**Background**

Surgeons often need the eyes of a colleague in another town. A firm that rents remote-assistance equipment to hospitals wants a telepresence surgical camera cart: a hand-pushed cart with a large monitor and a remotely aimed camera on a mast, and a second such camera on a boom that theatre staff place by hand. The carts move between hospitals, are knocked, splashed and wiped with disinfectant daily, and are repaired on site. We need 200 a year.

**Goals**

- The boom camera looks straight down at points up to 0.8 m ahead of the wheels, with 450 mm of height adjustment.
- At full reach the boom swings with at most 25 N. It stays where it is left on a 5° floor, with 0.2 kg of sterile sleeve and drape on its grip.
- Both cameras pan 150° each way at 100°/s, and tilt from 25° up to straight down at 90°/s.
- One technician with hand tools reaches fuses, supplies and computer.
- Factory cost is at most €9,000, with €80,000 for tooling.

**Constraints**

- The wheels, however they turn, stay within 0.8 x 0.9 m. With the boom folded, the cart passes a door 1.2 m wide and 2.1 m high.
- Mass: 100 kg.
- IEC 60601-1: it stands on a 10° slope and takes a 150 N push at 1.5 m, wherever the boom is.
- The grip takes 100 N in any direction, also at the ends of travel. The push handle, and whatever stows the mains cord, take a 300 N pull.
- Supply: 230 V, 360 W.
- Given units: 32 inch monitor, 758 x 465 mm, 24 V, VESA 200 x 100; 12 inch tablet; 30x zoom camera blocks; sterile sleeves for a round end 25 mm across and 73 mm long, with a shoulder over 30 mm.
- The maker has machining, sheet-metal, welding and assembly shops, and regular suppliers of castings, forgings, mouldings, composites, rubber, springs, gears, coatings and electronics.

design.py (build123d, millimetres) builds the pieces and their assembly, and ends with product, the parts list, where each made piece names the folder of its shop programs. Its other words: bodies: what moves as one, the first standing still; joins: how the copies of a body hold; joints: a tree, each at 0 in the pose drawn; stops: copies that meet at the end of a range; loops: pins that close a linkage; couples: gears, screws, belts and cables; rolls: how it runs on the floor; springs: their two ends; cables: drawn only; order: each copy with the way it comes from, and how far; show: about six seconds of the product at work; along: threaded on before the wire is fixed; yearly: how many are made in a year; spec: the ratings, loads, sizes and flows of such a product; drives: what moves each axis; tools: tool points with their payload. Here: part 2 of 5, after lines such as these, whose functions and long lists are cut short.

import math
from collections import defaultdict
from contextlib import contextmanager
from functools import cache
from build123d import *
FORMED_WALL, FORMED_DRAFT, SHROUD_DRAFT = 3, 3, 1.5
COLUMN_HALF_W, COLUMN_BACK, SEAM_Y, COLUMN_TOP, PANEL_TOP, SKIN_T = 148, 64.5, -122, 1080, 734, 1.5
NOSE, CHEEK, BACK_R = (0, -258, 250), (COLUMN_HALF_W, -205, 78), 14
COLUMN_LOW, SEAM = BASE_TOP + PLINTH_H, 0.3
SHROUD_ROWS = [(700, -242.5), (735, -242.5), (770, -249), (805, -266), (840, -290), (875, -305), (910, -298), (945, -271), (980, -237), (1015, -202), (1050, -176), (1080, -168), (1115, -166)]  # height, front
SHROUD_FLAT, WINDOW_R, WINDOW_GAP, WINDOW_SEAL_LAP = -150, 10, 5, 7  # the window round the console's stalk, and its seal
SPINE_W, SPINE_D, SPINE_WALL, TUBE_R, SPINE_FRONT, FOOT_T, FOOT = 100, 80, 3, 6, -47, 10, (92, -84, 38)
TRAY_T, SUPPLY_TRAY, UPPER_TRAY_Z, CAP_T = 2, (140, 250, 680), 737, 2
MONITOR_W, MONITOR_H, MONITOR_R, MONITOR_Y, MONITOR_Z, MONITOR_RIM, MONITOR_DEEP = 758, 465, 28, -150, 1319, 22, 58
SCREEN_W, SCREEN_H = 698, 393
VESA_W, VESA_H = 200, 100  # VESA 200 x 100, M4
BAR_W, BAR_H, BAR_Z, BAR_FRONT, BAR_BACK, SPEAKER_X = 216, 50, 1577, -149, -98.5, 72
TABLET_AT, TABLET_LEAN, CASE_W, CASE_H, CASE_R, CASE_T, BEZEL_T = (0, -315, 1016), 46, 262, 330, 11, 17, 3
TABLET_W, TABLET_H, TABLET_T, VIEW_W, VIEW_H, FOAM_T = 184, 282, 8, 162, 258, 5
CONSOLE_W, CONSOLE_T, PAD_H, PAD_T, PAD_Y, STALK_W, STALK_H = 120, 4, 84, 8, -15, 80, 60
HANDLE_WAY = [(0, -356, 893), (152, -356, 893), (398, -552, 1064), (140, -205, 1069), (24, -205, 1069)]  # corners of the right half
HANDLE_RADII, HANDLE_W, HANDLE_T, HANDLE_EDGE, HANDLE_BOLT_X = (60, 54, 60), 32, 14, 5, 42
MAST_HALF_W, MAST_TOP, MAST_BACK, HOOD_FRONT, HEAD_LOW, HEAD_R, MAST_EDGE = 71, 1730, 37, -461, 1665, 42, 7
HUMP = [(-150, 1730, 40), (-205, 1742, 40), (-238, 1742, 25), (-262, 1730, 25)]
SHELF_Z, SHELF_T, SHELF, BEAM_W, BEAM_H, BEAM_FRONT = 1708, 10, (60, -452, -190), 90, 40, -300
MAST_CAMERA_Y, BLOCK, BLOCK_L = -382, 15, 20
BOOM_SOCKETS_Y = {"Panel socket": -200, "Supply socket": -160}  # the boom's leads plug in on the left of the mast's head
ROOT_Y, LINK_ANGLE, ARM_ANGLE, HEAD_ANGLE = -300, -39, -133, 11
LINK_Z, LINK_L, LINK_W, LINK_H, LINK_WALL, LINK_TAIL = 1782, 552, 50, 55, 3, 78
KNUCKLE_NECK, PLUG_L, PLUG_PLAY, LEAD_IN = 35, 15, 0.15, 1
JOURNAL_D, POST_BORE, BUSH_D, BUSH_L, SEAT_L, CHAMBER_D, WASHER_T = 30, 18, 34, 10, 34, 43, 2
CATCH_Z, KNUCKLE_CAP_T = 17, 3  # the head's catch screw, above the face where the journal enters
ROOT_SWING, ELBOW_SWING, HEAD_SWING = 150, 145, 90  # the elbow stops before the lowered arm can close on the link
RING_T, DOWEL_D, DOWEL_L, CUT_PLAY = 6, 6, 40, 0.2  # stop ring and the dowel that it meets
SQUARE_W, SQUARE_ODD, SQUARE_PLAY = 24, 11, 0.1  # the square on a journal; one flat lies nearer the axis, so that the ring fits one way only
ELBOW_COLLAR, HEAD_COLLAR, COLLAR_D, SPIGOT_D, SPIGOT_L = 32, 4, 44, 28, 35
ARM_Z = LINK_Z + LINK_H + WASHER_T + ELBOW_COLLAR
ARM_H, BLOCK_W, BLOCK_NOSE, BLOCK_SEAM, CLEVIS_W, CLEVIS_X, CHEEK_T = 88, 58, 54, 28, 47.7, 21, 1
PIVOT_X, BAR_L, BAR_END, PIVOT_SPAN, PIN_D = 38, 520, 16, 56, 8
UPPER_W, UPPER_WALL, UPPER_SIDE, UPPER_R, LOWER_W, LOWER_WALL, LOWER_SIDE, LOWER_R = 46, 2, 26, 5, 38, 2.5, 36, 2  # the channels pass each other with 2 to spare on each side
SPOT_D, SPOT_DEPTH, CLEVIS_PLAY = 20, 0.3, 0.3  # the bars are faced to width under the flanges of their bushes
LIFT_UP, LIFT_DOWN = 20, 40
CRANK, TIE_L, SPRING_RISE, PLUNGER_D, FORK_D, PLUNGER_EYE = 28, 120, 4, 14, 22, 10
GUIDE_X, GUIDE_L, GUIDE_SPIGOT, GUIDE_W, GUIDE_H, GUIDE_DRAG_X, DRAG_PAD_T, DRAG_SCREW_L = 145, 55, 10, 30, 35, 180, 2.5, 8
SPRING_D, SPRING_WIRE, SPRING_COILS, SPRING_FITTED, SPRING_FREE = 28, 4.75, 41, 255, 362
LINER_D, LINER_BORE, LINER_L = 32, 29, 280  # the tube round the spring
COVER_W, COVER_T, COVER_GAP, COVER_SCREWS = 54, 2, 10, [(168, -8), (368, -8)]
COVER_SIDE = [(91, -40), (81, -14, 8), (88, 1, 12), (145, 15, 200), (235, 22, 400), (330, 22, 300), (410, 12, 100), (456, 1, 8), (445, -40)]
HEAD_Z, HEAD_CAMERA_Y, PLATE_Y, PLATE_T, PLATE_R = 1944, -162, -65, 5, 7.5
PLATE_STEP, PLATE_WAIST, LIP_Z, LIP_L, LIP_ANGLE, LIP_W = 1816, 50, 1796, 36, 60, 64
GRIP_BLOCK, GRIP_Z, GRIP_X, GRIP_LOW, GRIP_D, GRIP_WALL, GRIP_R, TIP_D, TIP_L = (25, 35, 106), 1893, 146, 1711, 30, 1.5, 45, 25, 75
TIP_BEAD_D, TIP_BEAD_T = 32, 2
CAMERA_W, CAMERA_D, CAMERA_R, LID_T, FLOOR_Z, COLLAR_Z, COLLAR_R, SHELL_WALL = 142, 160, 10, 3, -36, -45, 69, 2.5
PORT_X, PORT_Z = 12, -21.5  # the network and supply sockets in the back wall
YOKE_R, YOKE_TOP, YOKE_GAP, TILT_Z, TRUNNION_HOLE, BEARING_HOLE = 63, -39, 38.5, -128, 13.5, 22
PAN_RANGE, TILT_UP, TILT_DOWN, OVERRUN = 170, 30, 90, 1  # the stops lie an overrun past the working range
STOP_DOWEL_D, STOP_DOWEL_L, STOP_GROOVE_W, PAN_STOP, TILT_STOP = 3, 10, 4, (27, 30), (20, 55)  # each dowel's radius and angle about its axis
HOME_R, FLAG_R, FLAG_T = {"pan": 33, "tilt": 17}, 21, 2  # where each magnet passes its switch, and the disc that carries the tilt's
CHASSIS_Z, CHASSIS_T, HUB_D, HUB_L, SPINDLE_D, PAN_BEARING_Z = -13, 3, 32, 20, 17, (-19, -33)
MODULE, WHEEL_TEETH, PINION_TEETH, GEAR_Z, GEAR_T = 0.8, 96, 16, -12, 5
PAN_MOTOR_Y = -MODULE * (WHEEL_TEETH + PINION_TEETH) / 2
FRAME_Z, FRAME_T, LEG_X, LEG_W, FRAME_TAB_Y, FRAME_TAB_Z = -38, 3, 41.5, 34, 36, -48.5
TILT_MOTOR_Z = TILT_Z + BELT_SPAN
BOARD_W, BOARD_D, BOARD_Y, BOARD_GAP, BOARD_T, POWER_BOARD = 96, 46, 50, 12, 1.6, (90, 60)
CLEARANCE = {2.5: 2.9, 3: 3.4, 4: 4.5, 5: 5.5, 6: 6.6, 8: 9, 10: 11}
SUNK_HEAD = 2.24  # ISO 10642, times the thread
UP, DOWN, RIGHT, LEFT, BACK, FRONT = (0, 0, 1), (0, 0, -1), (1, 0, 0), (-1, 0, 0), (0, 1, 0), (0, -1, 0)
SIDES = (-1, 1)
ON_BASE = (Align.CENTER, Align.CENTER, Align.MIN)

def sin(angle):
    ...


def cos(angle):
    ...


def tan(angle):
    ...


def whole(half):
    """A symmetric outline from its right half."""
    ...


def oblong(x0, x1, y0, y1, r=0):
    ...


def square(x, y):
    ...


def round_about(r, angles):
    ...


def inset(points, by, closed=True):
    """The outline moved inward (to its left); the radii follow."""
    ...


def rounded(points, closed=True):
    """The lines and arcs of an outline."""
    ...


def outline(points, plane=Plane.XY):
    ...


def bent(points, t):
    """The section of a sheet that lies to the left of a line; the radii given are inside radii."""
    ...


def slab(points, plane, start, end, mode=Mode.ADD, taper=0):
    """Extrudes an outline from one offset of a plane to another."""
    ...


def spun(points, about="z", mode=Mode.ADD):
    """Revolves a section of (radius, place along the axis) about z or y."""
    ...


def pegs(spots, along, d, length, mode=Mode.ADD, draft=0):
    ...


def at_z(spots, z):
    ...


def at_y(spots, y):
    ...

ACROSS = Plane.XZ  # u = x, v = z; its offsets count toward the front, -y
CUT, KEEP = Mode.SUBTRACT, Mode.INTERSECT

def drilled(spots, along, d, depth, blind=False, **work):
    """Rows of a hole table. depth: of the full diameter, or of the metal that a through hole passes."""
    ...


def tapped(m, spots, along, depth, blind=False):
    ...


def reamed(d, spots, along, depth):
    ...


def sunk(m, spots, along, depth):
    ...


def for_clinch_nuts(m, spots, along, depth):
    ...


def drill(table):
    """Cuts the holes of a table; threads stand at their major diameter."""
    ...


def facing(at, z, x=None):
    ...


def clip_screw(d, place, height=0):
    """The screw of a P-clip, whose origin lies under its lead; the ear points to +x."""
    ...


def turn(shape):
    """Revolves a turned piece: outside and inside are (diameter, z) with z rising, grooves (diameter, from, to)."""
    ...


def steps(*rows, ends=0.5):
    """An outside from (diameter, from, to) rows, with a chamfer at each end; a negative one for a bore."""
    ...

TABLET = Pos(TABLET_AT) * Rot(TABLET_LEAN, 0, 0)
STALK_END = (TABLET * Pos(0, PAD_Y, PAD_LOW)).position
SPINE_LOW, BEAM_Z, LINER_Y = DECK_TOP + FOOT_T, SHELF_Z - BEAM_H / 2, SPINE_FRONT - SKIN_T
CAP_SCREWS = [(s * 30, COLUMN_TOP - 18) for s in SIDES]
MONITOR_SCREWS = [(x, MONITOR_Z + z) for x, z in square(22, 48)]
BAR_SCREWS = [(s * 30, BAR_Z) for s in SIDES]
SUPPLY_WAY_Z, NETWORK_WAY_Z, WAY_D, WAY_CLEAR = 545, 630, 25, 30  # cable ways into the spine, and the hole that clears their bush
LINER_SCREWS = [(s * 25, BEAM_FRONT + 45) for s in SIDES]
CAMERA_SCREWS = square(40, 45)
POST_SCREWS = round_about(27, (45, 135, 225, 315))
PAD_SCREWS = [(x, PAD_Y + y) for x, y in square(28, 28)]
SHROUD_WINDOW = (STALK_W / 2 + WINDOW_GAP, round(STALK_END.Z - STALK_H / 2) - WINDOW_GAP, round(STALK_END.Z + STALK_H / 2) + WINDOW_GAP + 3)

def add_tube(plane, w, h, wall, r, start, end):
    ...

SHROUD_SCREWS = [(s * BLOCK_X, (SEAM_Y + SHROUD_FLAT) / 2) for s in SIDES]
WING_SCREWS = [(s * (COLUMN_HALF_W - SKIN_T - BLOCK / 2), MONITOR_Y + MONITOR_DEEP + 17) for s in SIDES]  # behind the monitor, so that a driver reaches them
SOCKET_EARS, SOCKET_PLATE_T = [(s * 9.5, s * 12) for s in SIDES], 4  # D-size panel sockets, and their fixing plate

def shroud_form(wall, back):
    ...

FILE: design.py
@cache
def make_upper_shroud():
    with BuildPart() as shroud:
        add(shroud_form(0, SEAM_Y - SEAM))
        add(shroud_form(FORMED_WALL, SEAM_Y + 5), mode=CUT)
        slab(oblong(-200, 200, -400, 0), Plane.XY, PANEL_TOP + 0.5, COLUMN_TOP - SEAM, KEEP)
        slab(oblong(-SHROUD_WINDOW[0], *SHROUD_WINDOW, WINDOW_R), ACROSS, 100, 400, CUT)
    return shroud.part


@cache
def make_window_seal():  # a rubber edge trim; its lip presses on the stalk all round, and is drawn solid
    window = oblong(-SHROUD_WINDOW[0], *SHROUD_WINDOW, WINDOW_R)
    with BuildPart() as seal:
        slab(inset(window, -WINDOW_SEAL_LAP), ACROSS, 100, 400)
        add(Pos(0, -3, 0) * shroud_form(0, SEAM_Y - SEAM), mode=KEEP)
        add(Pos(0, 3, 0) * shroud_form(FORMED_WALL, SEAM_Y + 5), mode=CUT)
        add(make_upper_shroud(), mode=CUT)
        slab(oblong(-STALK_W / 2, STALK_W / 2, STALK_END.Z - STALK_H / 2, STALK_END.Z + STALK_H / 2, TUBE_R), ACROSS, 100, 400, CUT)
    return seal.part


@cache
def make_column_cap():
    w, notch, top = COLUMN_HALF_W, SPINE_W / 2 + 1, COLUMN_TOP + CAP_T
    half = [(0, SHROUD_ROWS[-2][1] - 3, 600), (w, SHROUD_FLAT - 9, 18), (w, COLUMN_BACK, BACK_R), (notch, COLUMN_BACK), (notch, SPINE_FRONT - 7, 1), (40, SPINE_FRONT - 7)]
    with BuildPart() as cap:
        slab(whole(half), Plane.XY, COLUMN_TOP, top)
        slab(bent([(SPINE_FRONT, top - 30), (SPINE_FRONT, top, 2), (SPINE_FRONT - 9, top)], CAP_T), Plane.YZ, -40, 40)
        pegs(at_y(CAP_SCREWS, SPINE_FRONT), FRONT, CLEARANCE[5], CAP_T, CUT)
        pegs(at_z(SHROUD_SCREWS + WING_SCREWS, COLUMN_TOP), UP, CLEARANCE[3], CAP_T, CUT)
    return cap.part


CAP_SEAL_T, CAP_SEAL_BITE, CAP_SEAL_LAP, CAP_SEAL_GRIP = 3, 1, 7, 0.25


@cache
def make_cap_seal():  # half of a closed-cell foam gasket: it grips the spine and shuts the cap's notch, and the mast's liner and covers stand in it
    w, depth = MAST_HALF_W + CAP_SEAL_LAP, COLUMN_BACK - SPINE_FRONT - SPINE_D / 2
    with BuildPart() as seal:
        slab([(-w, 0), (w, 0), (w, depth, 8), (-w, depth, 8)], Plane.XY, 0, CAP_SEAL_T)
        slab(inset(oblong(-SPINE_W / 2, SPINE_W / 2, -SPINE_D / 2, SPINE_D / 2, TUBE_R), CAP_SEAL_GRIP), Plane.XY, 0, CAP_SEAL_T, CUT)
    return seal.part


COVER_BLOCK_HOLES = drilled([(0, 0, 0)], UP, 2.3, 12, blind=True)


@cache
def make_cover_block():  # glued inside a formed cover, to take a screw
    with BuildPart() as block:
        Box(BLOCK, BLOCK, BLOCK_L, align=ON_BASE)
        drill(COVER_BLOCK_HOLES)
    return block.part


# ---------------------------------------------------------------- mast, monitor, audio bar
MAST_LOW = COLUMN_TOP + CAP_T + CAP_SEAL_T - CAP_SEAL_BITE
MAST_SIDE = [(MAST_BACK, MAST_LOW - 25, 9), (MAST_BACK, MAST_TOP, 9), *HUMP, (HOOD_FRONT, MAST_TOP, 9), (HOOD_FRONT, HEAD_LOW - 25, 9), (LINER_Y - 28, HEAD_LOW - 25, 50), (LINER_Y - 28, MAST_LOW - 25, 9)]
MAST_TRIM = [(LINER_Y - 1.5, MAST_LOW - 40), (LINER_Y - 1.5, HEAD_LOW, HEAD_R - 1.5), (BEAM_FRONT + 2, HEAD_LOW), (BEAM_FRONT + 2, SHELF_Z + 1.5, 8.5), (HOOD_FRONT - 20, SHELF_Z + 1.5)]
POST_NOTCH, POST_COLLAR_D, POST_COLLAR_T, TAPE_BITE = 42, 66, 5, 0.1  # the square hole for the root post, the collar that closes it, and the seam's tape
BOOM_SOCKETS = {name: facing((-MAST_HALF_W, y, BEAM_Z), LEFT, FRONT) for name, y in BOOM_SOCKETS_Y.items()}
BOOM_SOCKET_SCREWS = [(at * Pos(u, -v)).position for at in BOOM_SOCKETS.values() for u, v in SOCKET_EARS]
LEFT_MAST_COVER_HOLES = drilled([at.position for at in BOOM_SOCKETS.values()], RIGHT, 24, FORMED_WALL) + drilled(BOOM_SOCKET_SCREWS, RIGHT, CLEARANCE[3], FORMED_WALL)
LINER_Z, LINER_X = SHELF_Z - BEAM_H - SKIN_T, MAST_HALF_W - FORMED_WALL - BLOCK / 2
HEAD_BLOCKS = [(s * LINER_X, y) for s in SIDES for y in (BEAM_FRONT + 20, -120)]
MAST_BLOCKS = [(s * LINER_X, z) for s in SIDES for z in (1130, 1500)]


@cache
def mast_form(side, wall, past=0):
    with BuildPart() as form:
        slab(inset(MAST_SIDE, wall - (MAST_HALF_W + past) * tan(FORMED_DRAFT)), Plane.YZ, -side * past, side * (MAST_HALF_W - wall), taper=FORMED_DRAFT)
        fillet(form.edges().group_by(Axis.X)[-1 if side > 0 else 0], MAST_EDGE - wall)
    return form.part


def mast_cover(side):
    with BuildPart() as cover:
        add(mast_form(side, 0, -SEAM))
        add(mast_form(side, FORMED_WALL, 5), mode=CUT)
        slab([*MAST_TRIM, (HOOD_FRONT - 20, MAST_LOW - 40)], Plane.YZ, -100, 100, CUT)
        slab(oblong(-100, 100, -100, 100), Plane.XY, 0, MAST_LOW, CUT)
        slab(oblong(-POST_NOTCH / 2, POST_NOTCH / 2, ROOT_Y - POST_NOTCH / 2, ROOT_Y + POST_NOTCH / 2), Plane.XY, MAST_TOP - 6, MAST_TOP + 20, CUT)
        if side < 0:
            drill(LEFT_MAST_COVER_HOLES)
    return cover.part


@cache
def make_right_mast_cover():
    return mast_cover(1)


@cache
def make_left_mast_cover():
    return mast_cover(-1)


def seam_tape(stretch):
    """Foam tape on the edge of the left mast cover, as the right cover squeezes it."""
    outside = inset(MAST_SIDE, -MAST_HALF_W * tan(FORMED_DRAFT))
    with BuildPart() as tape:
        slab(outside, Plane.YZ, -SEAM, SEAM + TAPE_BITE)
        slab(inset(outside, FORMED_WALL), Plane.YZ, -SEAM, SEAM + TAPE_BITE, CUT)
        slab(stretch, Plane.YZ, -SEAM, SEAM + TAPE_BITE, KEEP)
    return tape.part


@cache
def make_hood_seal():
    return seam_tape(oblong(HOOD_FRONT - 20, ROOT_Y - POST_NOTCH / 2, MAST_TRIM[-1][1], LINK_Z))


@cache
def make_mast_seal():
    return seam_tape([(0, MAST_LOW), (MAST_BACK + 20, MAST_LOW), (MAST_BACK + 20, LINK_Z), (ROOT_Y + POST_NOTCH / 2, LINK_Z), (ROOT_Y + POST_NOTCH / 2, SHELF_Z), (0, SHELF_Z)])


@cache
def make_post_collar():  # closed-cell foam: it grips the root post and is pressed down on the covers
    return ring(ROOT_POST_D - 1, POST_COLLAR_D, POST_COLLAR_T)


@cache
def make_mast_liner():
    w = MAST_HALF_W - FORMED_WALL - 0.3
    with BuildPart() as liner:
        slab(bent([(BEAM_FRONT + 1, LINER_Z), (LINER_Y, LINER_Z, HEAD_R), (LINER_Y, MAST_LOW)], SKIN_T), Plane.YZ, -w, w)
        for spots, d in ((MONITOR_SCREWS, 6.6), (BAR_SCREWS, 5.5), (MAST_BLOCKS, 3.4), ([(0, MONITOR_Z)], WAY_CLEAR), ([(0, BAR_Z)], 12)):
            pegs(at_y(spots, LINER_Y), BACK, d, SKIN_T, CUT)
        pegs(at_z(LINER_SCREWS + HEAD_BLOCKS, LINER_Z), UP, CLEARANCE[3], SKIN_T, CUT)
    return liner.part


MONITOR_BACK, BRACKET_T = MONITOR_Y + MONITOR_DEEP, 3
VESA = [(x, MONITOR_Z + z) for x, z in square(VESA_W / 2, VESA_H / 2)]


@cache
def make_monitor_bracket():
    half = [(42, LINER_Y, 3), (42, MONITOR_BACK + BRACKET_T, 3), (VESA_W / 2 + 14, MONITOR_BACK + BRACKET_T)]
    with BuildPart() as bracket:
        slab(bent(half[::-1] + [(-p[0], *p[1:]) for p in half], BRACKET_T), Plane.XY, MONITOR_Z - 65, MONITOR_Z + 65)
        for spots, d in ((MONITOR_SCREWS, 6.6), (VESA, 4.5), ([(0, MONITOR_Z)], WAY_CLEAR)):
            pegs(at_y(spots, MONITOR_BACK), BACK, d, LINER_Y - MONITOR_BACK, CUT)
    return bracket.part


SCREEN = oblong(-SCREEN_W / 2, SCREEN_W / 2, MONITOR_Z - SCREEN_H / 2, MONITOR_Z + SCREEN_H / 2)

BEZEL_Z = MONITOR_Z - (MONITOR_H + SCREEN_H) / 4
KEYPAD, MONITOR_BUTTON = oblong(-47.5, 47.5, BEZEL_Z - 6, BEZEL_Z + 6, 2), (SCREEN_W / 2 - 10, MONITOR_Y, BEZEL_Z)


@cache
def make_monitor_case():
    rim = oblong(-MONITOR_W / 2, MONITOR_W / 2, MONITOR_Z - MONITOR_H / 2, MONITOR_Z + MONITOR_H / 2, MONITOR_R)
    with BuildPart() as case:
        slab(rim, ACROSS, -MONITOR_Y, -MONITOR_Y - MONITOR_RIM)
        fillet(case.edges().group_by(Axis.Y)[0], 4)
        slab(inset([(x, z, 90) for x, z, _ in rim], 30), ACROSS, -MONITOR_Y - MONITOR_RIM, -MONITOR_BACK, taper=45)
        slab(inset(SCREEN, -1.2), ACROSS, -MONITOR_Y, -MONITOR_Y - 3, CUT)
        slab(KEYPAD, ACROSS, -MONITOR_Y, -MONITOR_Y - 1, CUT)
        pegs([MONITOR_BUTTON], FRONT, 5, 0.6)
        pegs(at_y(VESA, MONITOR_BACK), FRONT, 4, 10, CUT)
    return case.part


@cache
def make_monitor_screen():
    with BuildPart() as screen:
        slab(SCREEN, ACROSS, -MONITOR_Y - 0.5, -MONITOR_Y - 3)
    return screen.part


@cache
def make_monitor_window():
    with BuildPart() as window:
        slab(inset(KEYPAD, 0.1), ACROSS, -MONITOR_Y, -MONITOR_Y - 1)
    return window.part


def pill(less):
    return oblong(less - BAR_W / 2, BAR_W / 2 - less, BAR_Z + less - BAR_H / 2, BAR_Z - less + BAR_H / 2, BAR_H / 2 - less - 0.5)


BAFFLE_Y, BAFFLE_T, CLOTH_T = BAR_FRONT + 1.5, 3, 1.5
SPEAKERS, PARTITION_X, MICROPHONE_LIP = [(s * SPEAKER_X, BAR_Z) for s in SIDES], 45, 1.5


def audio_form(wall, past=0):
    with BuildPart() as form:
        slab(pill(wall - past * tan(1.5)), ACROSS, past - BAR_FRONT, wall - BAR_BACK, taper=1.5)
        fillet(form.edges().group_by(Axis.Y)[-1], 6 - wall)
    return form.part


@cache
def make_audio_bar():
    with BuildPart() as walls:  # they shut each speaker in a chamber of its own; the baffle's glue seals them, and the leads in their notches
        for s in SIDES:
            slab(oblong(s * PARTITION_X - 1.3, s * PARTITION_X + 1.3, BAR_Z - BAR_H / 2, BAR_Z + BAR_H / 2), ACROSS, 2 - BAR_BACK, -BAFFLE_Y - BAFFLE_T, taper=0.7)
        slab(oblong(-BAR_W / 2, BAR_W / 2, BAR_Z - 1.6, BAR_Z + 1.6), ACROSS, -BAFFLE_Y - BAFFLE_T - 3.4, -BAR_FRONT, CUT, taper=-2)
        add(audio_form(2), mode=KEEP)
    with BuildPart() as bar:
        add(audio_form(0))
        add(audio_form(3.5, 1), mode=CUT)
        add(walls.part)
        slab(pill(2), ACROSS, -BAR_FRONT, -BAFFLE_Y - BAFFLE_T, CUT, taper=1)  # ledge for the baffle
        for spots, d in ((BAR_SCREWS, 5.5), ([(0, BAR_Z)], 10)):
            pegs(at_y(spots, BAR_BACK), FRONT, d, 4, CUT, draft=1)
    return bar.part


@cache
def make_audio_baffle():
    with BuildPart() as baffle:
        slab(pill(2.3), ACROSS, -BAFFLE_Y, -BAFFLE_Y - BAFFLE_T)
        for spots, d in ((SPEAKERS, 31), (BAR_SCREWS, 10), ([(0, BAR_Z)], 4)):
            pegs(at_y(spots, BAFFLE_Y), BACK, d, BAFFLE_T, CUT)
    return baffle.part


@cache
def make_audio_cloth():
    with BuildPart() as cloth:
        slab(pill(2.5), ACROSS, CLOTH_T - BAFFLE_Y, -BAFFLE_Y)
    return cloth.part


# ---------------------------------------------------------------- tablet and handle. The tablet's origin lies in the middle of its face.
CASE = oblong(-CASE_W / 2, CASE_W / 2, -CASE_H / 2, CASE_H / 2, CASE_R)
TRAY_FLOOR = SHELL_WALL - CASE_T
BEZEL_SCREWS = [(s * 112, y) for s in SIDES for y in (-150, -35, 80)]  # clear of the handle's cross bars
TRAY_SCREWS, TABLET_PORT = square(44, 88), Vector(0, -TABLET_H / 2, -BEZEL_T - TABLET_T / 2)


def tray_form(wall, past=0):
    with BuildPart() as form:
        slab(inset(CASE, wall - past * tan(3)), Plane.XY, past - BEZEL_T, wall - CASE_T, taper=3)
        fillet(form.edges().group_by(Axis.Z)[0], 3.5 - wall)
    return form.part


@cache
def make_tablet_tray():
    with BuildPart() as tray:
        add(tray_form(0))
        add(tray_form(SHELL_WALL, 1), mode=CUT)
        for s in SIDES:  # ribs that place the tablet
            x, y = s * (TABLET_W / 2 + 1.1), s * (TABLET_H / 2 + 1.1)
            slab(oblong(x - 0.8, x + 0.8, -90, 90), Plane.XY, TRAY_FLOOR, TRAY_FLOOR + 8, taper=1)
            for middle in (-45, 45):  # the tablet's angle plug lies between them
                slab(oblong(middle - 20, middle + 20, y - 0.8, y + 0.8), Plane.XY, TRAY_FLOOR, TRAY_FLOOR + 8, taper=1)
        for spots, d in ((BEZEL_SCREWS, 3.4), (TRAY_SCREWS, 4.5), (PAD_SCREWS, 13), ([(0, PAD_Y)], 20)):
            pegs(at_z(spots, -CASE_T), UP, d, SHELL_WALL, CUT)
    return tray.part


@cache
def make_tablet_bezel():
    with BuildPart() as bezel:
        slab(CASE, Plane.XY, -BEZEL_T, 0, taper=3)
        fillet(bezel.edges().group_by(Axis.Z)[-1], 1.5)
        slab(oblong(-VIEW_W / 2, VIEW_W / 2, -VIEW_H / 2, VIEW_H / 2, 3), Plane.XY, 0, -BEZEL_T, CUT, taper=12)
        pegs(at_z(BEZEL_SCREWS, -BEZEL_T), DOWN, 6.5, -BEZEL_T - TRAY_FLOOR, draft=1)
        pegs(at_z(BEZEL_SCREWS, TRAY_FLOOR), UP, 2.4, 11, CUT, draft=0.5)
    return bezel.part


@cache
def make_tablet():
    with BuildPart() as tablet:
        slab(oblong(-TABLET_W / 2, TABLET_W / 2, -TABLET_H / 2, TABLET_H / 2, 10), Plane.XY, -BEZEL_T, -BEZEL_T - TABLET_T)
        slab(oblong(-4.2, 4.2, TABLET_PORT.Z - 1.3, TABLET_PORT.Z + 1.3, 1.2), ACROSS, -TABLET_PORT.Y, -TABLET_PORT.Y - 6.5, CUT)  # USB-C
    return tablet.part


@cache
def make_tablet_pad():  # foam, squeezed by the tablet
    with BuildPart() as pad:
        slab(oblong(-8, 8, -110, 110, 3), Plane.XY, TRAY_FLOOR, TRAY_FLOOR + FOAM_T)
    return pad.part


@cache
def handle_bends():
    """The right half as the bender makes it: (start, heading, wide way) of each straight with its length, and the bend after it."""
    way = [Vector(p) for p in HANDLE_WAY]
    headings = [(b - a).normalized() for a, b in zip(way, way[1:])]
    axes = [a.cross(b).normalized() for a, b in zip(headings, headings[1:])]
    angles = [a.get_angle(b) for a, b in zip(headings, headings[1:])]
    wide, start, rows = axes[1].rotate(Axis((0, 0, 0), axes[0]), -angles[0]), way[0], []
    for k, (axis, angle, r) in enumerate(zip(axes, angles, HANDLE_RADII)):
        end = way[k + 1] - headings[k] * r * tan(angle / 2)
        pivot = Axis(end + axis.cross(headings[k]) * r, axis)
        rows.append(dict(start=start, heading=headings[k], wide=wide, length=(end - start).length, pivot=pivot, angle=angle, r=r))
        start, wide = way[k + 1] + headings[k + 1] * r * tan(angle / 2), wide.rotate(Axis((0, 0, 0), axis), angle)
    return rows + [dict(start=start, heading=headings[-1], wide=wide, length=(way[-1] - start).length)]


def cross_bars():
    """Middle, backward way and outward way of the handle's lower and upper cross bar."""
    rows, bars = handle_bends(), []
    for row, side in ((rows[0], -1), (rows[-1], 1)):
        back = row["wide"] * math.copysign(1, row["wide"].Y)
        bars.append((Vector(0, row["start"].Y, row["start"].Z), back, Vector(RIGHT).cross(back) * side))
    return bars


HANDLE_BOLTS = [(middle + Vector(s * HANDLE_BOLT_X, 0, 0) + out * HANDLE_T / 2, -out) for middle, _, out in cross_bars() for s in SIDES]
HANDLE_HOLES = [h for at, way in HANDLE_BOLTS for h in drilled([at], way, CLEARANCE[8], HANDLE_T)]
CONSOLE_HOLES = [*[h for at, way in HANDLE_BOLTS for h in drilled([at + way * HANDLE_T], way, CLEARANCE[8], CONSOLE_T)],
                 *tapped(4, [(TABLET * Pos(x, y, -CASE_T)).position for x, y in TRAY_SCREWS], -Plane(TABLET).z_dir, CONSOLE_T)]


@cache
def make_handle():
    section = oblong(-HANDLE_W / 2, HANDLE_W / 2, -HANDLE_T / 2, HANDLE_T / 2, HANDLE_EDGE)
    with BuildPart() as handle:
        for row in handle_bends():
            plane = Plane(row["start"], x_dir=row["wide"], z_dir=row["heading"])
            slab(section, plane, 0, row["length"])
            if "pivot" in row:
                add(Solid.revolve(outline(section, plane.offset(row["length"])).face(), row["angle"], row["pivot"]))
        mirror(about=Plane.YZ)
        drill(HANDLE_HOLES)
    return handle.part


@cache
def make_console_plate():  # its two flanges carry the handle
    face, ends = Plane(TABLET).offset(-CASE_T), []
    for middle, back, out in cross_bars():
        seat = middle - out * HANDLE_T / 2
        fold, tip = seat - back * ((seat - face.origin).dot(face.z_dir) / back.dot(face.z_dir)), seat + back * 14
        ends.append([(tip.Y, tip.Z), (fold.Y, fold.Z, CONSOLE_T)])
    with BuildPart() as plate:
        slab(bent(ends[1] + ends[0][::-1], CONSOLE_T), Plane.YZ, -CONSOLE_W / 2, CONSOLE_W / 2)
        for spots, d in ((PAD_SCREWS, CLEARANCE[6]), ([(0, PAD_Y)], 36)):
            pegs([face.from_local_coords(p) for p in spots], -face.z_dir, d, CONSOLE_T, CUT)
        drill(CONSOLE_HOLES)
    return plate.part


# ---------------------------------------------------------------- boom swivels
# A post's origin lies in its shoulder, with the journal along +z. A knuckle's lies in the face where the journal enters.
# A screw in the journal's end presses disc springs and a washer on the stop ring, which squeezes the knuckle between two acetal washers: at a friction of 0.2 that
# adds 11 N m of drag at the root, 5.5 at the elbow and 1.9 at the head. With the bushes' own drag the boom stays put on 10 degrees, and the springs' travel takes up wear
# The stop ring slides on a square at the journal's end; its lug meets a dowel that stands half in the wall of the knuckle's chamber
RING_Z = 2 * WASHER_T + SEAT_L
RING_TOP = RING_Z + RING_T
JOURNAL = (JOURNAL_D - 0.04, 0, RING_TOP - 1)
JOURNAL_SQUARE, SQUARE_LOW = oblong(-SQUARE_W / 2, SQUARE_ODD, -SQUARE_W / 2, SQUARE_W / 2), RING_Z - 1
STOP_R, DOWEL_Z = CHAMBER_D / 2 + 0.1, RING_TOP - WASHER_T - DOWEL_L
DOWEL_SEAT, DOWEL_DEPTH = DOWEL_D - 0.02, DOWEL_Z + DOWEL_L + 0.7
FLANGE_LOW, FLANGE_T = SHELF_Z + SHELF_T - (LINK_Z - WASHER_T), 7
SPIGOT_SCREWS, SWIVEL_SCREW_L = (10, 25), 25


def journal_post(*rows):
    """The outside, and the holes on the axis: the swivel screw's thread, and a bore that saves weight."""
    low = rows[0][1]
    return dict(outside=steps(*rows, JOURNAL, ends=0.8), holes=tapped(10, [(0, 0, JOURNAL[2])], DOWN, SWIVEL_SCREW_L + 1, blind=True) + drilled([(0, 0, low)], UP, POST_BORE, -low, blind=True))


def arm_post_holes(collar):
    return tapped(5, [(SPIGOT_D / 2, 0, -collar - z) for z in SPIGOT_SCREWS], LEFT, 5.5)


ROOT_POST_D = 38
ROOT_POST = journal_post((30, FLANGE_LOW - 5, FLANGE_LOW), (69, FLANGE_LOW, FLANGE_LOW + FLANGE_T), (ROOT_POST_D, FLANGE_LOW + FLANGE_T, 0))
ELBOW_POST, HEAD_POST = [journal_post((SPIGOT_D - 0.03, -collar - SPIGOT_L, -collar), (COLLAR_D, -collar, 0)) for collar in (ELBOW_COLLAR, HEAD_COLLAR)]
HEAD_POST["grooves"] = [(25, WASHER_T + CATCH_Z - 3.5, WASHER_T + CATCH_Z + 3.5)]  # a screw stands free in it, and catches the head if the swivel screw comes out
ROOT_POST_HOLES = sunk(6, at_z(POST_SCREWS, FLANGE_LOW + FLANGE_T), DOWN, FLANGE_T)
ELBOW_POST_HOLES, HEAD_POST_HOLES = arm_post_holes(ELBOW_COLLAR), arm_post_holes(HEAD_COLLAR)
PLUG_W, PLUG_H, PLUG_END = LINK_W - 2 * (LINK_WALL + PLUG_PLAY), LINK_H - 2 * (LINK_WALL + PLUG_PLAY), KNUCKLE_NECK + PLUG_L
KNUCKLE_R = LINK_W / 2

ROOT_KNUCKLE_PLAN = [(-LINK_TAIL, -KNUCKLE_R, 8), (KNUCKLE_NECK, -KNUCKLE_R), (KNUCKLE_NECK, KNUCKLE_R), (-LINK_TAIL, KNUCKLE_R, 8)]
ELBOW_KNUCKLE_PLAN, HEAD_KNUCKLE_PLAN, KNUCKLE_CAP_PLAN = [[(-KNUCKLE_R, -KNUCKLE_R, KNUCKLE_R), (neck, -KNUCKLE_R, r), (neck, KNUCKLE_R, r), (-KNUCKLE_R, KNUCKLE_R, KNUCKLE_R)]
                                                           for neck, r in ((KNUCKLE_NECK, 0), (-PLATE_Y, 0), (KNUCKLE_NECK - 2, 2))]
KNUCKLE_CAP_SCREWS, CATCH_AT = [(25, s * 17) for s in SIDES], (0, KNUCKLE_R, CATCH_Z)
HEAD_KNUCKLE_SCREWS = [(s * 15, z) for s in SIDES for z in (12, 38)]
KNUCKLE_CAP_HOLES = sunk(3, at_z(KNUCKLE_CAP_SCREWS, KNUCKLE_CAP_T), DOWN, KNUCKLE_CAP_T)
KNUCKLE_HOLES = tapped(3, at_z(KNUCKLE_CAP_SCREWS, LINK_H), DOWN, 8, blind=True)
CATCH_HOLE = [dict(row, countersink=SUNK_HEAD * 5 + 0.1) for row in tapped(5, [CATCH_AT], FRONT, KNUCKLE_R - BUSH_D / 2)]
HEAD_KNUCKLE_HOLES = KNUCKLE_HOLES + CATCH_HOLE + tapped(5, [(-PLATE_Y, y, z) for y, z in HEAD_KNUCKLE_SCREWS], LEFT, 13, blind=True)
HARNESS_IN, HARNESS_OUT = 120, LINK_L - 115
LINK_TUBE_HOLES = drilled([(x, KNUCKLE_R, LINK_H / 2) for x in (HARNESS_IN, HARNESS_OUT)], FRONT, 22, LINK_WALL)


def turned(shape, table=()):
    with BuildPart() as piece:
        turn(shape)
        if table:
            drill(table)
    return piece.part


def keyed_post(shape, table):
    with BuildSketch(Plane.XY.offset(SQUARE_LOW)) as flats:
        Circle(JOURNAL_D)
        add(outline(JOURNAL_SQUARE), mode=CUT)
    with BuildPart() as post:
        turn(shape)
        extrude(flats.sketch, RING_TOP - SQUARE_LOW, dir=UP, mode=CUT)
        drill(shape["holes"] + table)
    return post.part


@cache
def make_root_post():
    return keyed_post(ROOT_POST, ROOT_POST_HOLES)


@cache
def make_elbow_post():
    return keyed_post(ELBOW_POST, ELBOW_POST_HOLES)


@cache
def make_head_post():
    return keyed_post(HEAD_POST, HEAD_POST_HOLES)


@cache
def make_knuckle_cap():
    with BuildPart() as cap:
        slab(KNUCKLE_CAP_PLAN, Plane.XY, 0, KNUCKLE_CAP_T)
        drill(KNUCKLE_CAP_HOLES)
    return cap.part


def stop_ring(swing):
    """The odd flat and the lug lie toward +x; with the swivel straight the dowel stands at -x."""
    reach = swing - math.degrees(CUT_PLAY / STOP_R)
    with BuildSketch() as socket:
        Circle(JOURNAL_D / 2 + CUT_PLAY)
        add(outline(inset(JOURNAL_SQUARE, -SQUARE_PLAY)), mode=KEEP)
    with BuildPart() as stop:
        with BuildSketch():
            Circle(CHAMBER_D / 2 - 0.3)
            SlotArc(Edge.make_three_point_arc(*round_about(STOP_R, (180 - reach, 180, 180 + reach))), DOWEL_D + 2 * CUT_PLAY, mode=CUT)
            add(socket.sketch, mode=CUT)
        extrude(amount=RING_T)
    return stop.part


@cache
def make_root_stop_ring():
    return stop_ring(ROOT_SWING)


@cache
def make_elbow_stop_ring():
    return stop_ring(ELBOW_SWING)


@cache
def make_head_stop_ring():
    return stop_ring(HEAD_SWING)


@cache
def make_thrust_washer():
    return ring(JOURNAL_D + 0.4, 47, WASHER_T)


@cache
def make_friction_washer():  # the stop pin keeps it from turning on the aluminium; the head's weight rests on it
    with BuildPart() as washer:
        add(ring(JOURNAL_D + 2 * CUT_PLAY, CHAMBER_D - 0.6, WASHER_T))
        pegs([(STOP_R, 0, 0)], UP, DOWEL_D + 2 * CUT_PLAY, WASHER_T, CUT)
    return washer.part


def knuckle(plan, table, plug=True):
    """The plug places the link's tube for welding."""
    with BuildPart() as body:
        slab(plan, Plane.XY, 0, LINK_H)
        if plug:
            slab(oblong(KNUCKLE_NECK, PLUG_END, -PLUG_W / 2, PLUG_W / 2), Plane.XY, (LINK_H - PLUG_H) / 2, (LINK_H + PLUG_H) / 2)
            chamfer(body.edges().group_by(Axis.X)[-1], LEAD_IN)
        seat, chamber = steps((BUSH_D, 0, SEAT_L), ends=-0.5), [(CHAMBER_D, SEAT_L), (CHAMBER_D, LINK_H - 0.5), (CHAMBER_D + 1, LINK_H)]
        spun([(0, 0), *[(d / 2, z) for d, z in seat + chamber], (0, LINK_H)], mode=CUT)
        drill(drilled([(STOP_R, 0, 0)], UP, DOWEL_SEAT, DOWEL_DEPTH, blind=True) + table)
    return body.part


@cache
def make_root_knuckle():
    return knuckle(ROOT_KNUCKLE_PLAN, KNUCKLE_HOLES)


@cache
def make_elbow_knuckle():
    return knuckle(ELBOW_KNUCKLE_PLAN, KNUCKLE_HOLES)


@cache
def make_head_knuckle():
    return knuckle(HEAD_KNUCKLE_PLAN, HEAD_KNUCKLE_HOLES, plug=False)


@cache
def make_link_tube():  # welded all round to both knuckles, and the seams dressed flush
    with BuildPart() as tube:
        add_tube(Plane.YZ.shift_origin((0, 0, LINK_H / 2)), LINK_W, LINK_H, LINK_WALL, LINK_WALL, KNUCKLE_NECK, LINK_L - KNUCKLE_NECK)
        drill(LINK_TUBE_HOLES)
    return tube.part


# ---------------------------------------------------------------- spring arm. A bar's origin lies on its pivot at the elbow.
def plunger_x(lift):
    """Where the tie link holds the plunger's pin, along the lower bar."""
    return CRANK * sin(lift) + math.sqrt(TIE_L ** 2 - (CRANK * cos(lift) - SPRING_RISE) ** 2)


PLUNGER_X = plunger_x(0)
PLUNGER_OUT, PLUNGER_IN = plunger_x(LIFT_UP) - PLUNGER_X, PLUNGER_X - plunger_x(-LIFT_DOWN)
BLOCK_PLAN = [(-BLOCK_W / 2, -BLOCK_W / 2, BLOCK_W / 2 - 2), (BLOCK_NOSE, -BLOCK_W / 2), (BLOCK_NOSE, BLOCK_W / 2), (-BLOCK_W / 2, BLOCK_W / 2, BLOCK_W / 2 - 2)]
BLOCK_PINS, CHEEK_Y = (BAR_END, BAR_END + CRANK, BAR_END + PIVOT_SPAN), BLOCK_W / 2 - CHEEK_T
END_BLOCK_HOLES = [*[dict(row, countersink=PIN_D + 1) for row in reamed(PIN_D - 0.02, [(PIVOT_X, -CHEEK_Y, z) for z in BLOCK_PINS], BACK, 2 * CHEEK_Y)],
                   *sunk(5, [(CLEVIS_X, 0, z) for z in SPIGOT_SCREWS], LEFT, CLEVIS_X - SPIGOT_D / 2 + 0.5), *drilled([(0, 0, SPIGOT_L + 1)], UP, POST_BORE, 30, blind=True)]
GUIDE_LOW, SPRING_X = LOWER_WALL - BAR_END, GUIDE_X + GUIDE_L
LINER_START, GUIDE_SPIGOT_D = SPRING_X - GUIDE_SPIGOT, LINER_BORE - 0.2
LINER_SCREW_X = LINER_START + GUIDE_SPIGOT / 2
GUIDE_SCREWS = [(x, s * 11.5) for s in SIDES for x in (GUIDE_X + 8, LINER_START - 8)]
LOWER_BAR_HOLES = [*reamed(11, [(x, -LOWER_W / 2, 0) for x in (0, BAR_L)], BACK, LOWER_W), *drilled(at_z(GUIDE_SCREWS, -BAR_END), UP, CLEARANCE[4], LOWER_WALL),
                   *tapped(3, at_z(COVER_SCREWS, -BAR_END), UP, LOWER_WALL), *drilled([(GUIDE_DRAG_X, 0, -BAR_END)], UP, CLEARANCE[10], LOWER_WALL)]
UPPER_BAR_HOLES = reamed(10, [(x, -UPPER_W / 2, 0) for x in (0, BAR_L)], BACK, UPPER_W)
GUIDE_TOP = GUIDE_LOW + GUIDE_H
GUIDE_HOLES = [*reamed(PLUNGER_D + 0.03, [(GUIDE_X, 0, SPRING_RISE)], RIGHT, GUIDE_L), *tapped(10, [(GUIDE_DRAG_X, 0, GUIDE_LOW)], UP, 13),
               *tapped(4, at_z(GUIDE_SCREWS, GUIDE_LOW), UP, 9, blind=True), *drilled(at_z(COVER_SCREWS[:1], GUIDE_LOW), UP, 5, 2, blind=True),
               *tapped(3, [(LINER_SCREW_X, 0, SPRING_RISE + GUIDE_SPIGOT_D / 2)], DOWN, (GUIDE_SPIGOT_D - PLUNGER_D) / 2)]
SPRING_LINER_HOLES = drilled([(LINER_D / 2, 0, GUIDE_SPIGOT / 2)], LEFT, CLEARANCE[3], (LINER_D - LINER_BORE) / 2)
# The plunger lies along z from its pin; +x is up in the arm. The guide stops it both ways: at the fork's shoulder, and at a washer on its end
PLUNGER_SHOULDER, PLUNGER_END = round(GUIDE_X - plunger_x(LIFT_UP), 2), round(SPRING_X - plunger_x(-LIFT_DOWN), 2)
PLUNGER = dict(outside=steps((FORK_D, -PLUNGER_EYE, PLUNGER_SHOULDER), (PLUNGER_D - 0.02, PLUNGER_SHOULDER, PLUNGER_END), ends=0.8))
PLUNGER_HOLES = tapped(8, [(0, 0, PLUNGER_END)], DOWN, 15, blind=True) + reamed(DOWEL_SEAT, [(0, -FORK_D / 2, 0)], BACK, FORK_D)
FORK_W, FORK_END, TIE_T, TIE_EYES, TIE_BUSH_D, TIE_BUSH_L = 6.4, 12, 6, (12, 8), 14, 34
TIE_HOLES = reamed(TIE_BUSH_D, [(0, 0, TIE_T / 2)], DOWN, TIE_T) + reamed(DOWEL_D + 0.03, [(TIE_L, 0, TIE_T / 2)], DOWN, TIE_T)
TIE_BUSH = dict(outside=steps((TIE_BUSH_D + 0.04, -TIE_BUSH_L / 2, TIE_BUSH_L / 2)), inside=steps((PIN_D + 0.06, -TIE_BUSH_L / 2, TIE_BUSH_L / 2), ends=-0.3))
# The spring's seat runs in the liner and closes it. It is a capstan nut: a 5 mm bar turns it through a slot in the lower bar, past the liner's end, to set the balance
SEAT_SPIGOT, SEAT_D, SEAT_T, TOMMY_Z, TOMMY_SLOT = 6, LINER_BORE - 0.4, 24, 19.5, (8, 24)
SPRING_SEAT = dict(outside=steps((SPRING_D - 2 * SPRING_WIRE - 0.5, -SEAT_SPIGOT, 0), (SEAT_D, 0, SEAT_T)))
SPRING_SEAT_HOLES = [*tapped(8, [(0, 0, -SEAT_SPIGOT)], UP, SEAT_SPIGOT + SEAT_T),
                     *[h for x, y in round_about(1, range(15, 360, 45)) for h in drilled([(x * SEAT_D / 2, y * SEAT_D / 2, TOMMY_Z)], (-x, -y, 0), 5.2, 6, blind=True)]]
TOMMY_X = SPRING_X + SPRING_FITTED + TOMMY_Z
TOMMY_WAY = oblong(TOMMY_X - TOMMY_SLOT[0] / 2, TOMMY_X + TOMMY_SLOT[0] / 2, -TOMMY_SLOT[1] / 2, TOMMY_SLOT[1] / 2, TOMMY_SLOT[0] / 2)
LOWER_FLANGE = (CLEVIS_W - CLEVIS_PLAY - LOWER_W) / 2 + SPOT_DEPTH
LOWER_BUSH = dict(outside=steps((11.03, SPOT_DEPTH - LOWER_WALL, 0), (16, 0, LOWER_FLANGE), ends=0.3), inside=steps((PIN_D + 0.05, SPOT_DEPTH - LOWER_WALL, LOWER_FLANGE), ends=-0.2))
DRAG_PAD = dict(outside=[(8, 0), (8.3, 0.15), (8.3, DRAG_PAD_T), (3, DRAG_PAD_T), (3, DRAG_PAD_T + 1.5)])  # its pin guides the disc springs
ROD_IN, ROD_L, STOP_WASHER_T = 12, 280, 1.6


@cache
def make_end_block():
    with BuildPart() as block:
        slab(BLOCK_PLAN, Plane.XY, 0, ARM_H)
        slab(oblong(CLEVIS_X, BLOCK_NOSE, -CLEVIS_W / 2, CLEVIS_W / 2), Plane.XY, 0, ARM_H, CUT)
        for s in SIDES:  # beds of the cheek covers
            slab(oblong(BLOCK_SEAM, BLOCK_NOSE, 0, ARM_H), ACROSS, s * CHEEK_Y, s * BLOCK_W, CUT)
        flanks = [face for face in block.faces().filter_by(Plane.XZ) if abs(face.center().Y) < CLEVIS_W / 2 + 0.1]
        chamfer([face.edges().sort_by(axis)[-1] for face in flanks for axis in (Axis.X, Axis.Z)], LEAD_IN)  # the bars come in here
        spun([(0, 0), (SPIGOT_D / 2 + 0.5, 0), (SPIGOT_D / 2, 0.5), (SPIGOT_D / 2, SPIGOT_L + 1), (0, SPIGOT_L + 1)], mode=CUT)
        drill(END_BLOCK_HOLES)
    return block.part


@cache
def make_cheek_cover():
    with BuildPart() as cover:
        slab(oblong(BLOCK_SEAM + 0.6, BLOCK_NOSE, 0, ARM_H, 1), ACROSS, -CHEEK_T / 2, CHEEK_T / 2)
    return cover.part


def bar_side(side, notch):
    """A bar from the side, web down: round about each pivot, and cut back there to clear the tie link's pin."""
    end = [(notch, side), (notch, BAR_END, 6.5), (-BAR_END, BAR_END, BAR_END), (-BAR_END, -BAR_END, BAR_END)]
    return end + [(BAR_L - p[0], *p[1:]) for p in end[::-1]]


def bar_section(width, wall, side, r):
    w, inner = width / 2, max(r - wall, 0.5)
    return [(-w, -BAR_END, r), (w, -BAR_END, r), (w, side), (w - wall, side), (w - wall, wall - BAR_END, inner), (wall - w, wall - BAR_END, inner), (wall - w, side), (-w, side)]


LOWER_BAR, UPPER_BAR = (LOWER_W, LOWER_WALL, LOWER_SIDE, LOWER_R, 22), (UPPER_W, UPPER_WALL, UPPER_SIDE, UPPER_R, 24)


def bar(width, wall, side, r, notch, table, slots=()):
    with BuildPart() as channel:
        slab(bar_section(width, wall, side, r), Plane.YZ, -BAR_END - 1, BAR_L + BAR_END + 1)
        slab(bar_side(side + 5, notch), ACROSS, -width, width, KEEP)
        for s in SIDES:
            pegs([(x, s * width / 2, 0) for x in (0, BAR_L)], (0, -s, 0), SPOT_D, SPOT_DEPTH, CUT)
        for slot in slots:
            slab(slot, Plane.XY, -BAR_END, wall - BAR_END, CUT)
        drill(table)
    return channel.part


@cache
def make_lower_bar():
    return bar(*LOWER_BAR, LOWER_BAR_HOLES, [TOMMY_WAY])


@cache
def make_upper_bar():
    return bar(*UPPER_BAR, UPPER_BAR_HOLES)


@cache
def make_lower_bush():
    return turned(LOWER_BUSH)


@cache
def make_spring_guide():  # its spigot carries the liner, and the spring stands on the spigot's end
    with BuildPart() as guide:
        slab(oblong(-GUIDE_W / 2, GUIDE_W / 2, GUIDE_LOW, GUIDE_TOP), Plane.YZ, GUIDE_X, LINER_START)
        pegs([(LINER_START, 0, SPRING_RISE)], RIGHT, GUIDE_SPIGOT_D, GUIDE_SPIGOT)
        chamfer(guide.edges().group_by(Axis.X)[-1], 0.5)
        drill(GUIDE_HOLES)
    return guide.part


@cache
def make_drag_pad():  # disc springs press it on the plunger with 315 N, for 3.45 N m of drag in the lift
    return turned(DRAG_PAD)


@cache
def make_plunger():
    with BuildPart() as plunger:
        turn(PLUNGER)
        slab(oblong(-FORK_W / 2, FORK_W / 2, -PLUNGER_EYE - 5, FORK_END, FORK_W / 2), Plane.YZ, -FORK_D, FORK_D, CUT)
        drill(PLUNGER_HOLES)
    return plunger.part


@cache
def make_tie_link():
    large, small = TIE_EYES
    with BuildPart() as link:
        slab([(-large, -large, large - 1), (TIE_L + small, -small, small - 0.5), (TIE_L + small, small, small - 0.5), (-large, large, large - 1)], Plane.XY, -TIE_T / 2, TIE_T / 2)
        drill(TIE_HOLES)
    return link.part


@cache
def make_tie_bush():  # brings the link's pull out to the cheeks of the block; its bore allows for closing when it is pressed in
    return turned(TIE_BUSH)


@cache
def make_balance_spring():  # 10 N/mm, 1080 N with the arm level, drawn as the room that it takes
    return ring(SPRING_D - 2 * SPRING_WIRE, SPRING_D, SPRING_FITTED)


@cache
def make_spring_liner():  # keeps the spring straight and off the channel, and its grease in
    with BuildPart() as liner:
        add(ring(LINER_BORE, LINER_D, LINER_L))
        drill(SPRING_LINER_HOLES)
    return liner.part


@cache
def make_spring_seat():
    return turned(SPRING_SEAT, SPRING_SEAT_HOLES)


COVER_FLOOR = -BAR_END - COVER_GAP - COVER_T


@cache
def make_cable_cover():
    w = COVER_W / 2
    with BuildPart() as cover:
        slab(bent([(-w, 30), (-w, COVER_FLOOR, 4), (w, COVER_FLOOR, 4), (w, 30)], COVER_T), Plane.YZ, 70, 470)
        slab([(COVER_SIDE[0][0], -40), (COVER_SIDE[0][0], COVER_FLOOR + 7), *COVER_SIDE[1:-1], (COVER_SIDE[-1][0], COVER_FLOOR + 7), COVER_SIDE[-1]], ACROSS, -w - 1, w + 1, KEEP)
        pegs(at_z(COVER_SCREWS, COVER_FLOOR), UP, CLEARANCE[3], COVER_T, CUT)
        pegs([(GUIDE_DRAG_X, 0, COVER_FLOOR)], UP, 7, COVER_T, CUT)  # for the drag screw's key
    return cover.part


# ---------------------------------------------------------------- boom head. Its origin lies on the floor under the swivel; the camera looks to -y.
TIP_SPIGOT, TIP_SPIGOT_D, SOCKET_L = 25, GRIP_D - 2 * GRIP_WALL - 0.15, 22
BOOM_CLIPS = {8: (-44, 1904), 4: (-52, 1888)}  # by the lead's diameter: x and z of its P-clip behind the bracket
BRACKET_CLIPS = {d: facing((x, PLATE_Y, z), BACK, RIGHT if d == 8 else LEFT) for d, (x, z) in BOOM_CLIPS.items()}
HEAD_KNUCKLE_Z, PLATE_FRONT = ARM_Z - HEAD_COLLAR - WASHER_T, PLATE_Y - PLATE_T
GRIP_Y, GRIP_ROOT, GRIP_SOCKET = PLATE_Y + GRIP_BLOCK[1] / 2, CAMERA_W / 2 - SOCKET_L, GRIP_D + 0.1
GRIP_PIN = Vector(GRIP_ROOT + SOCKET_L / 2, GRIP_Y, PLATE_STEP + GRIP_BLOCK[2])  # a dowel keeps the glued grip from turning
GRIP_BLOCK_HOLES = reamed(DOWEL_SEAT, [GRIP_PIN], DOWN, GRIP_PIN.Z - GRIP_Z - GRIP_D / 2 + 1)
GRIP_HOLES = drilled([(GRIP_PIN.X, GRIP_Y, GRIP_Z + GRIP_D / 2)], DOWN, DOWEL_D + 0.1, GRIP_WALL + 1)
PLATE_SCREWS = [(x, HEAD_KNUCKLE_Z - z) for x, z in HEAD_KNUCKLE_SCREWS]
PLUG_WAYS, PLUG_WAY_D = [(s * PORT_X, HEAD_Z + PORT_Z) for s in SIDES], 20  # the camera's plugs pass through the bracket
HEAD_BRACKET_HOLES = [*sunk(5, at_y(PLATE_SCREWS, PLATE_FRONT), BACK, PLATE_T), *tapped(4, [clip_screw(d, at) for d, at in BRACKET_CLIPS.items()], FRONT, PLATE_T),
                      *drilled(at_y(PLUG_WAYS, PLATE_FRONT), BACK, PLUG_WAY_D, PLATE_T),
                      *sunk(4, [(x, HEAD_CAMERA_Y + y, HEAD_Z + PLATE_T) for x, y in CAMERA_SCREWS], DOWN, PLATE_T)]
GRIP_TIP = dict(outside=[(TIP_D - 16, -TIP_L), (TIP_D - 6, 2 - TIP_L), (TIP_D - 1.5, 5 - TIP_L), (TIP_D, 9 - TIP_L), (TIP_D, -TIP_BEAD_T), (TIP_BEAD_D - 1, -TIP_BEAD_T),
                         (TIP_BEAD_D, 0.5 - TIP_BEAD_T), (TIP_BEAD_D, -0.5), (TIP_BEAD_D - 1, 0), (TIP_SPIGOT_D, 0), (TIP_SPIGOT_D, TIP_SPIGOT - 1), (TIP_SPIGOT_D - 2, TIP_SPIGOT)])
GRIP_TIP_HOLES = drilled([(0, 0, TIP_SPIGOT)], DOWN, 21, 80, blind=True)


@cache
def make_head_bracket():
    w, top, front = CAMERA_W / 2, HEAD_Z + PLATE_T, HEAD_CAMERA_Y - CAMERA_D / 2 - 1
    lip = Plane((0, PLATE_FRONT, LIP_Z), x_dir=RIGHT, z_dir=(0, -cos(LIP_ANGLE), -sin(LIP_ANGLE)))  # v runs up the lip
    with BuildPart() as bracket:
        slab(bent([(front, HEAD_Z), (PLATE_FRONT, HEAD_Z, PLATE_R), (PLATE_FRONT, LIP_Z, PLATE_R), (PLATE_FRONT + 50 * sin(LIP_ANGLE), LIP_Z - 50 * cos(LIP_ANGLE))], PLATE_T), Plane.YZ, -w, w)
        slab([(-w, front, CAMERA_R), (w, front, CAMERA_R), (w, 0), (-w, 0)], Plane.XY, 0, top, KEEP)
        for s in SIDES:
            slab([(s * PLATE_WAIST, LIP_Z - 1), (s * 90, LIP_Z - 1), (s * 90, PLATE_STEP), (s * PLATE_WAIST, PLATE_STEP, 3)], ACROSS, 1 - PLATE_FRONT, -PLATE_Y - 6, CUT)
        slab(whole([(0, -19, 150), (LIP_W - 8, -LIP_L, 3), (LIP_W + 2, 4 - LIP_L, 3), (PLATE_WAIST, -10, 6), (PLATE_WAIST, 5), (90, 5), (90, -70)]), lip, 1, -PLATE_T - 3, CUT)
        drill(HEAD_BRACKET_HOLES)
    return bracket.part


@cache
def make_grip_block():
    w, d, h = GRIP_BLOCK
    with BuildPart() as block:
        slab(oblong(CAMERA_W / 2 - w, CAMERA_W / 2, PLATE_Y, PLATE_Y + d), Plane.XY, PLATE_STEP, PLATE_STEP + h)
        pegs([(GRIP_ROOT, GRIP_Y, GRIP_Z)], RIGHT, GRIP_SOCKET, SOCKET_L, CUT)
        drill(GRIP_BLOCK_HOLES)
    return block.part


@cache
def make_grip():
    way = Plane.XZ.offset(-GRIP_Y) * rounded([(GRIP_ROOT, GRIP_Z), (GRIP_X, GRIP_Z, GRIP_R), (GRIP_X, GRIP_LOW)], False)
    with BuildPart() as grip:
        with BuildSketch(Plane((GRIP_ROOT, GRIP_Y, GRIP_Z), z_dir=RIGHT)):
            Circle(GRIP_D / 2)
            Circle(GRIP_D / 2 - GRIP_WALL, mode=CUT)
        sweep(path=way)
        drill(GRIP_HOLES)
    return grip.part


@cache
def make_grip_tip():  # takes a sterile sleeve, which stops on the bead
    return turned(GRIP_TIP, GRIP_TIP_HOLES)


# ---------------------------------------------------------------- camera
CAMERA_PLAN = oblong(-CAMERA_W / 2, CAMERA_W / 2, -CAMERA_D / 2, CAMERA_D / 2, CAMERA_R)
CHASSIS_LOW = CHASSIS_Z - CHASSIS_T
HOUSING_SCREWS, LID_POSTS, HUB_SCREWS = square(58, 67), square(58, 45), round_about(20.5, (90, 210, 330))
PAN_MOTOR_SCREWS, TILT_MOTOR_SCREWS = [(x, PAN_MOTOR_Y + y) for x, y in square(13, 13)], [(y, TILT_MOTOR_Z + z) for y, z in square(11.5, 11.5)]  # NEMA 14, NEMA 11
BOARD_SCREWS = square(BOARD_W / 2 - 4, BOARD_D / 2 - 4)
SENSOR_EAR, SENSOR_T, SPINDLE_BORE = 8, 3, 12
SPINDLE_SCREWS, LEG_SCREWS = round_about(14.5, (90, 200, 340)), [(-31, s * 9) for s in SIDES]  # unevenly spaced, so that the spindle's flat has one place
FRONT_TAB_SCREWS, REAR_TAB_SCREWS = [(x, FRAME_TAB_Z) for x in (-19, 0)], [(s * 10, FRAME_TAB_Z) for s in SIDES]
# Each magnet stands at its switch at one end of the travel, pan fully left and tilt fully up, so homing always searches the same way
TILT_SENSOR_AT, PAN_MAGNET_AT = (-LEG_X - FRAME_T, 0, TILT_Z + HOME_R["tilt"]), round_about(HOME_R["pan"], [PAN_RANGE])[0]
PAN_DOWEL_AT, TILT_DOWEL_AT = [round_about(r, [angle])[0] for r, angle in (PAN_STOP, TILT_STOP)]
PAN_GROOVE_DEPTH, STOP_DOWEL_SEAT = 2.5, STOP_DOWEL_D - 0.02
LID_HOLES = for_clinch_nuts(4, at_z(CAMERA_SCREWS, 0), DOWN, LID_T) + sunk(3, at_z(LID_POSTS, 0), DOWN, LID_T)
CHASSIS_HOLES = [*tapped(3, at_z(LID_POSTS + [(x, BOARD_Y + y) for x, y in BOARD_SCREWS], CHASSIS_Z), DOWN, CHASSIS_T), *tapped(2.5, [(HOME_R["pan"] + SENSOR_EAR, 0, CHASSIS_Z)], DOWN, CHASSIS_T),
                 *sunk(3, at_z(HUB_SCREWS + PAN_MOTOR_SCREWS, CHASSIS_Z), DOWN, CHASSIS_T), *reamed(STOP_DOWEL_SEAT, at_z([PAN_DOWEL_AT], CHASSIS_Z), DOWN, CHASSIS_T)]
CHASSIS_SEATS = [((0, 0), HUB_D + 0.03), ((0, PAN_MOTOR_Y), 22.03)]  # for the hub and the NEMA 14's pilot: they set the gears' centre distance
HUB_LOW, BEARING_W = CHASSIS_Z - HUB_L, 5
PAN_HUB = dict(outside=steps((HUB_D, HUB_LOW, CHASSIS_LOW - 4), (49, CHASSIS_LOW - 4, CHASSIS_LOW), (HUB_D, CHASSIS_LOW, CHASSIS_Z)),
               inside=steps((25.99, HUB_LOW, HUB_LOW + BEARING_W), (23.5, HUB_LOW + BEARING_W, PAN_BEARING_Z[0]), (25.99, PAN_BEARING_Z[0], CHASSIS_Z), ends=-0.3))
BEARING_SPACER = dict(outside=steps((19.6, 0, SPACER_L := PAN_BEARING_Z[0] - HUB_LOW - BEARING_W), ends=0.2), inside=steps((SPINDLE_D + 0.1, 0, SPACER_L), ends=-0.2))
PAN_HUB_HOLES = tapped(3, at_z(HUB_SCREWS, CHASSIS_LOW), DOWN, 4)
WEB_Z, GEAR_HUB_Z, WHEEL_SEAT = GEAR_Z + GEAR_T / 2, PAN_BEARING_Z[0] + BEARING_W, 16
PAN_SPINDLE = dict(outside=steps((38, FRAME_Z, FRAME_Z + 3), (19.6, FRAME_Z + 3, HUB_LOW), (SPINDLE_D - 0.01, HUB_LOW, GEAR_HUB_Z - 0.2), (WHEEL_SEAT, GEAR_HUB_Z - 0.2, WEB_Z),
                                 (WHEEL_SEAT - 0.1, WEB_Z + 1.1, WEB_Z + 2.5), ends=0.3),  # beyond the circlip's groove the wheel slips on freely
                   inside=steps((SPINDLE_BORE, FRAME_Z, WEB_Z + 2.5), ends=-0.5), grooves=[(15.2, WEB_Z, WEB_Z + 1.1)])
PAN_SPINDLE_HOLES = sunk(3, at_z(SPINDLE_SCREWS, FRAME_Z + 3), DOWN, 3)
WHEEL_TIP, PINION_TIP = MODULE * (WHEEL_TEETH + 2), MODULE * (PINION_TEETH + 2)
PAN_WHEEL = dict(outside=[(19.6, GEAR_HUB_Z), (19.6, GEAR_Z), (WHEEL_TIP, GEAR_Z), (WHEEL_TIP, GEAR_Z + GEAR_T)],
                 inside=[(WHEEL_SEAT + 0.6, GEAR_HUB_Z), (14, GEAR_HUB_Z + 1.3), (14, WEB_Z), (30, WEB_Z), (30, GEAR_Z + GEAR_T)])
PAN_WHEEL_HOLES = drilled(at_z([PAN_MAGNET_AT], GEAR_Z), UP, 3.9, 2, blind=True)
PINION = dict(outside=[(PINION_TIP, GEAR_Z - 0.5), (PINION_TIP, GEAR_Z + GEAR_T + 0.5)], inside=steps((4, GEAR_Z - 0.5, GEAR_Z + GEAR_T + 0.5), ends=-0.8))
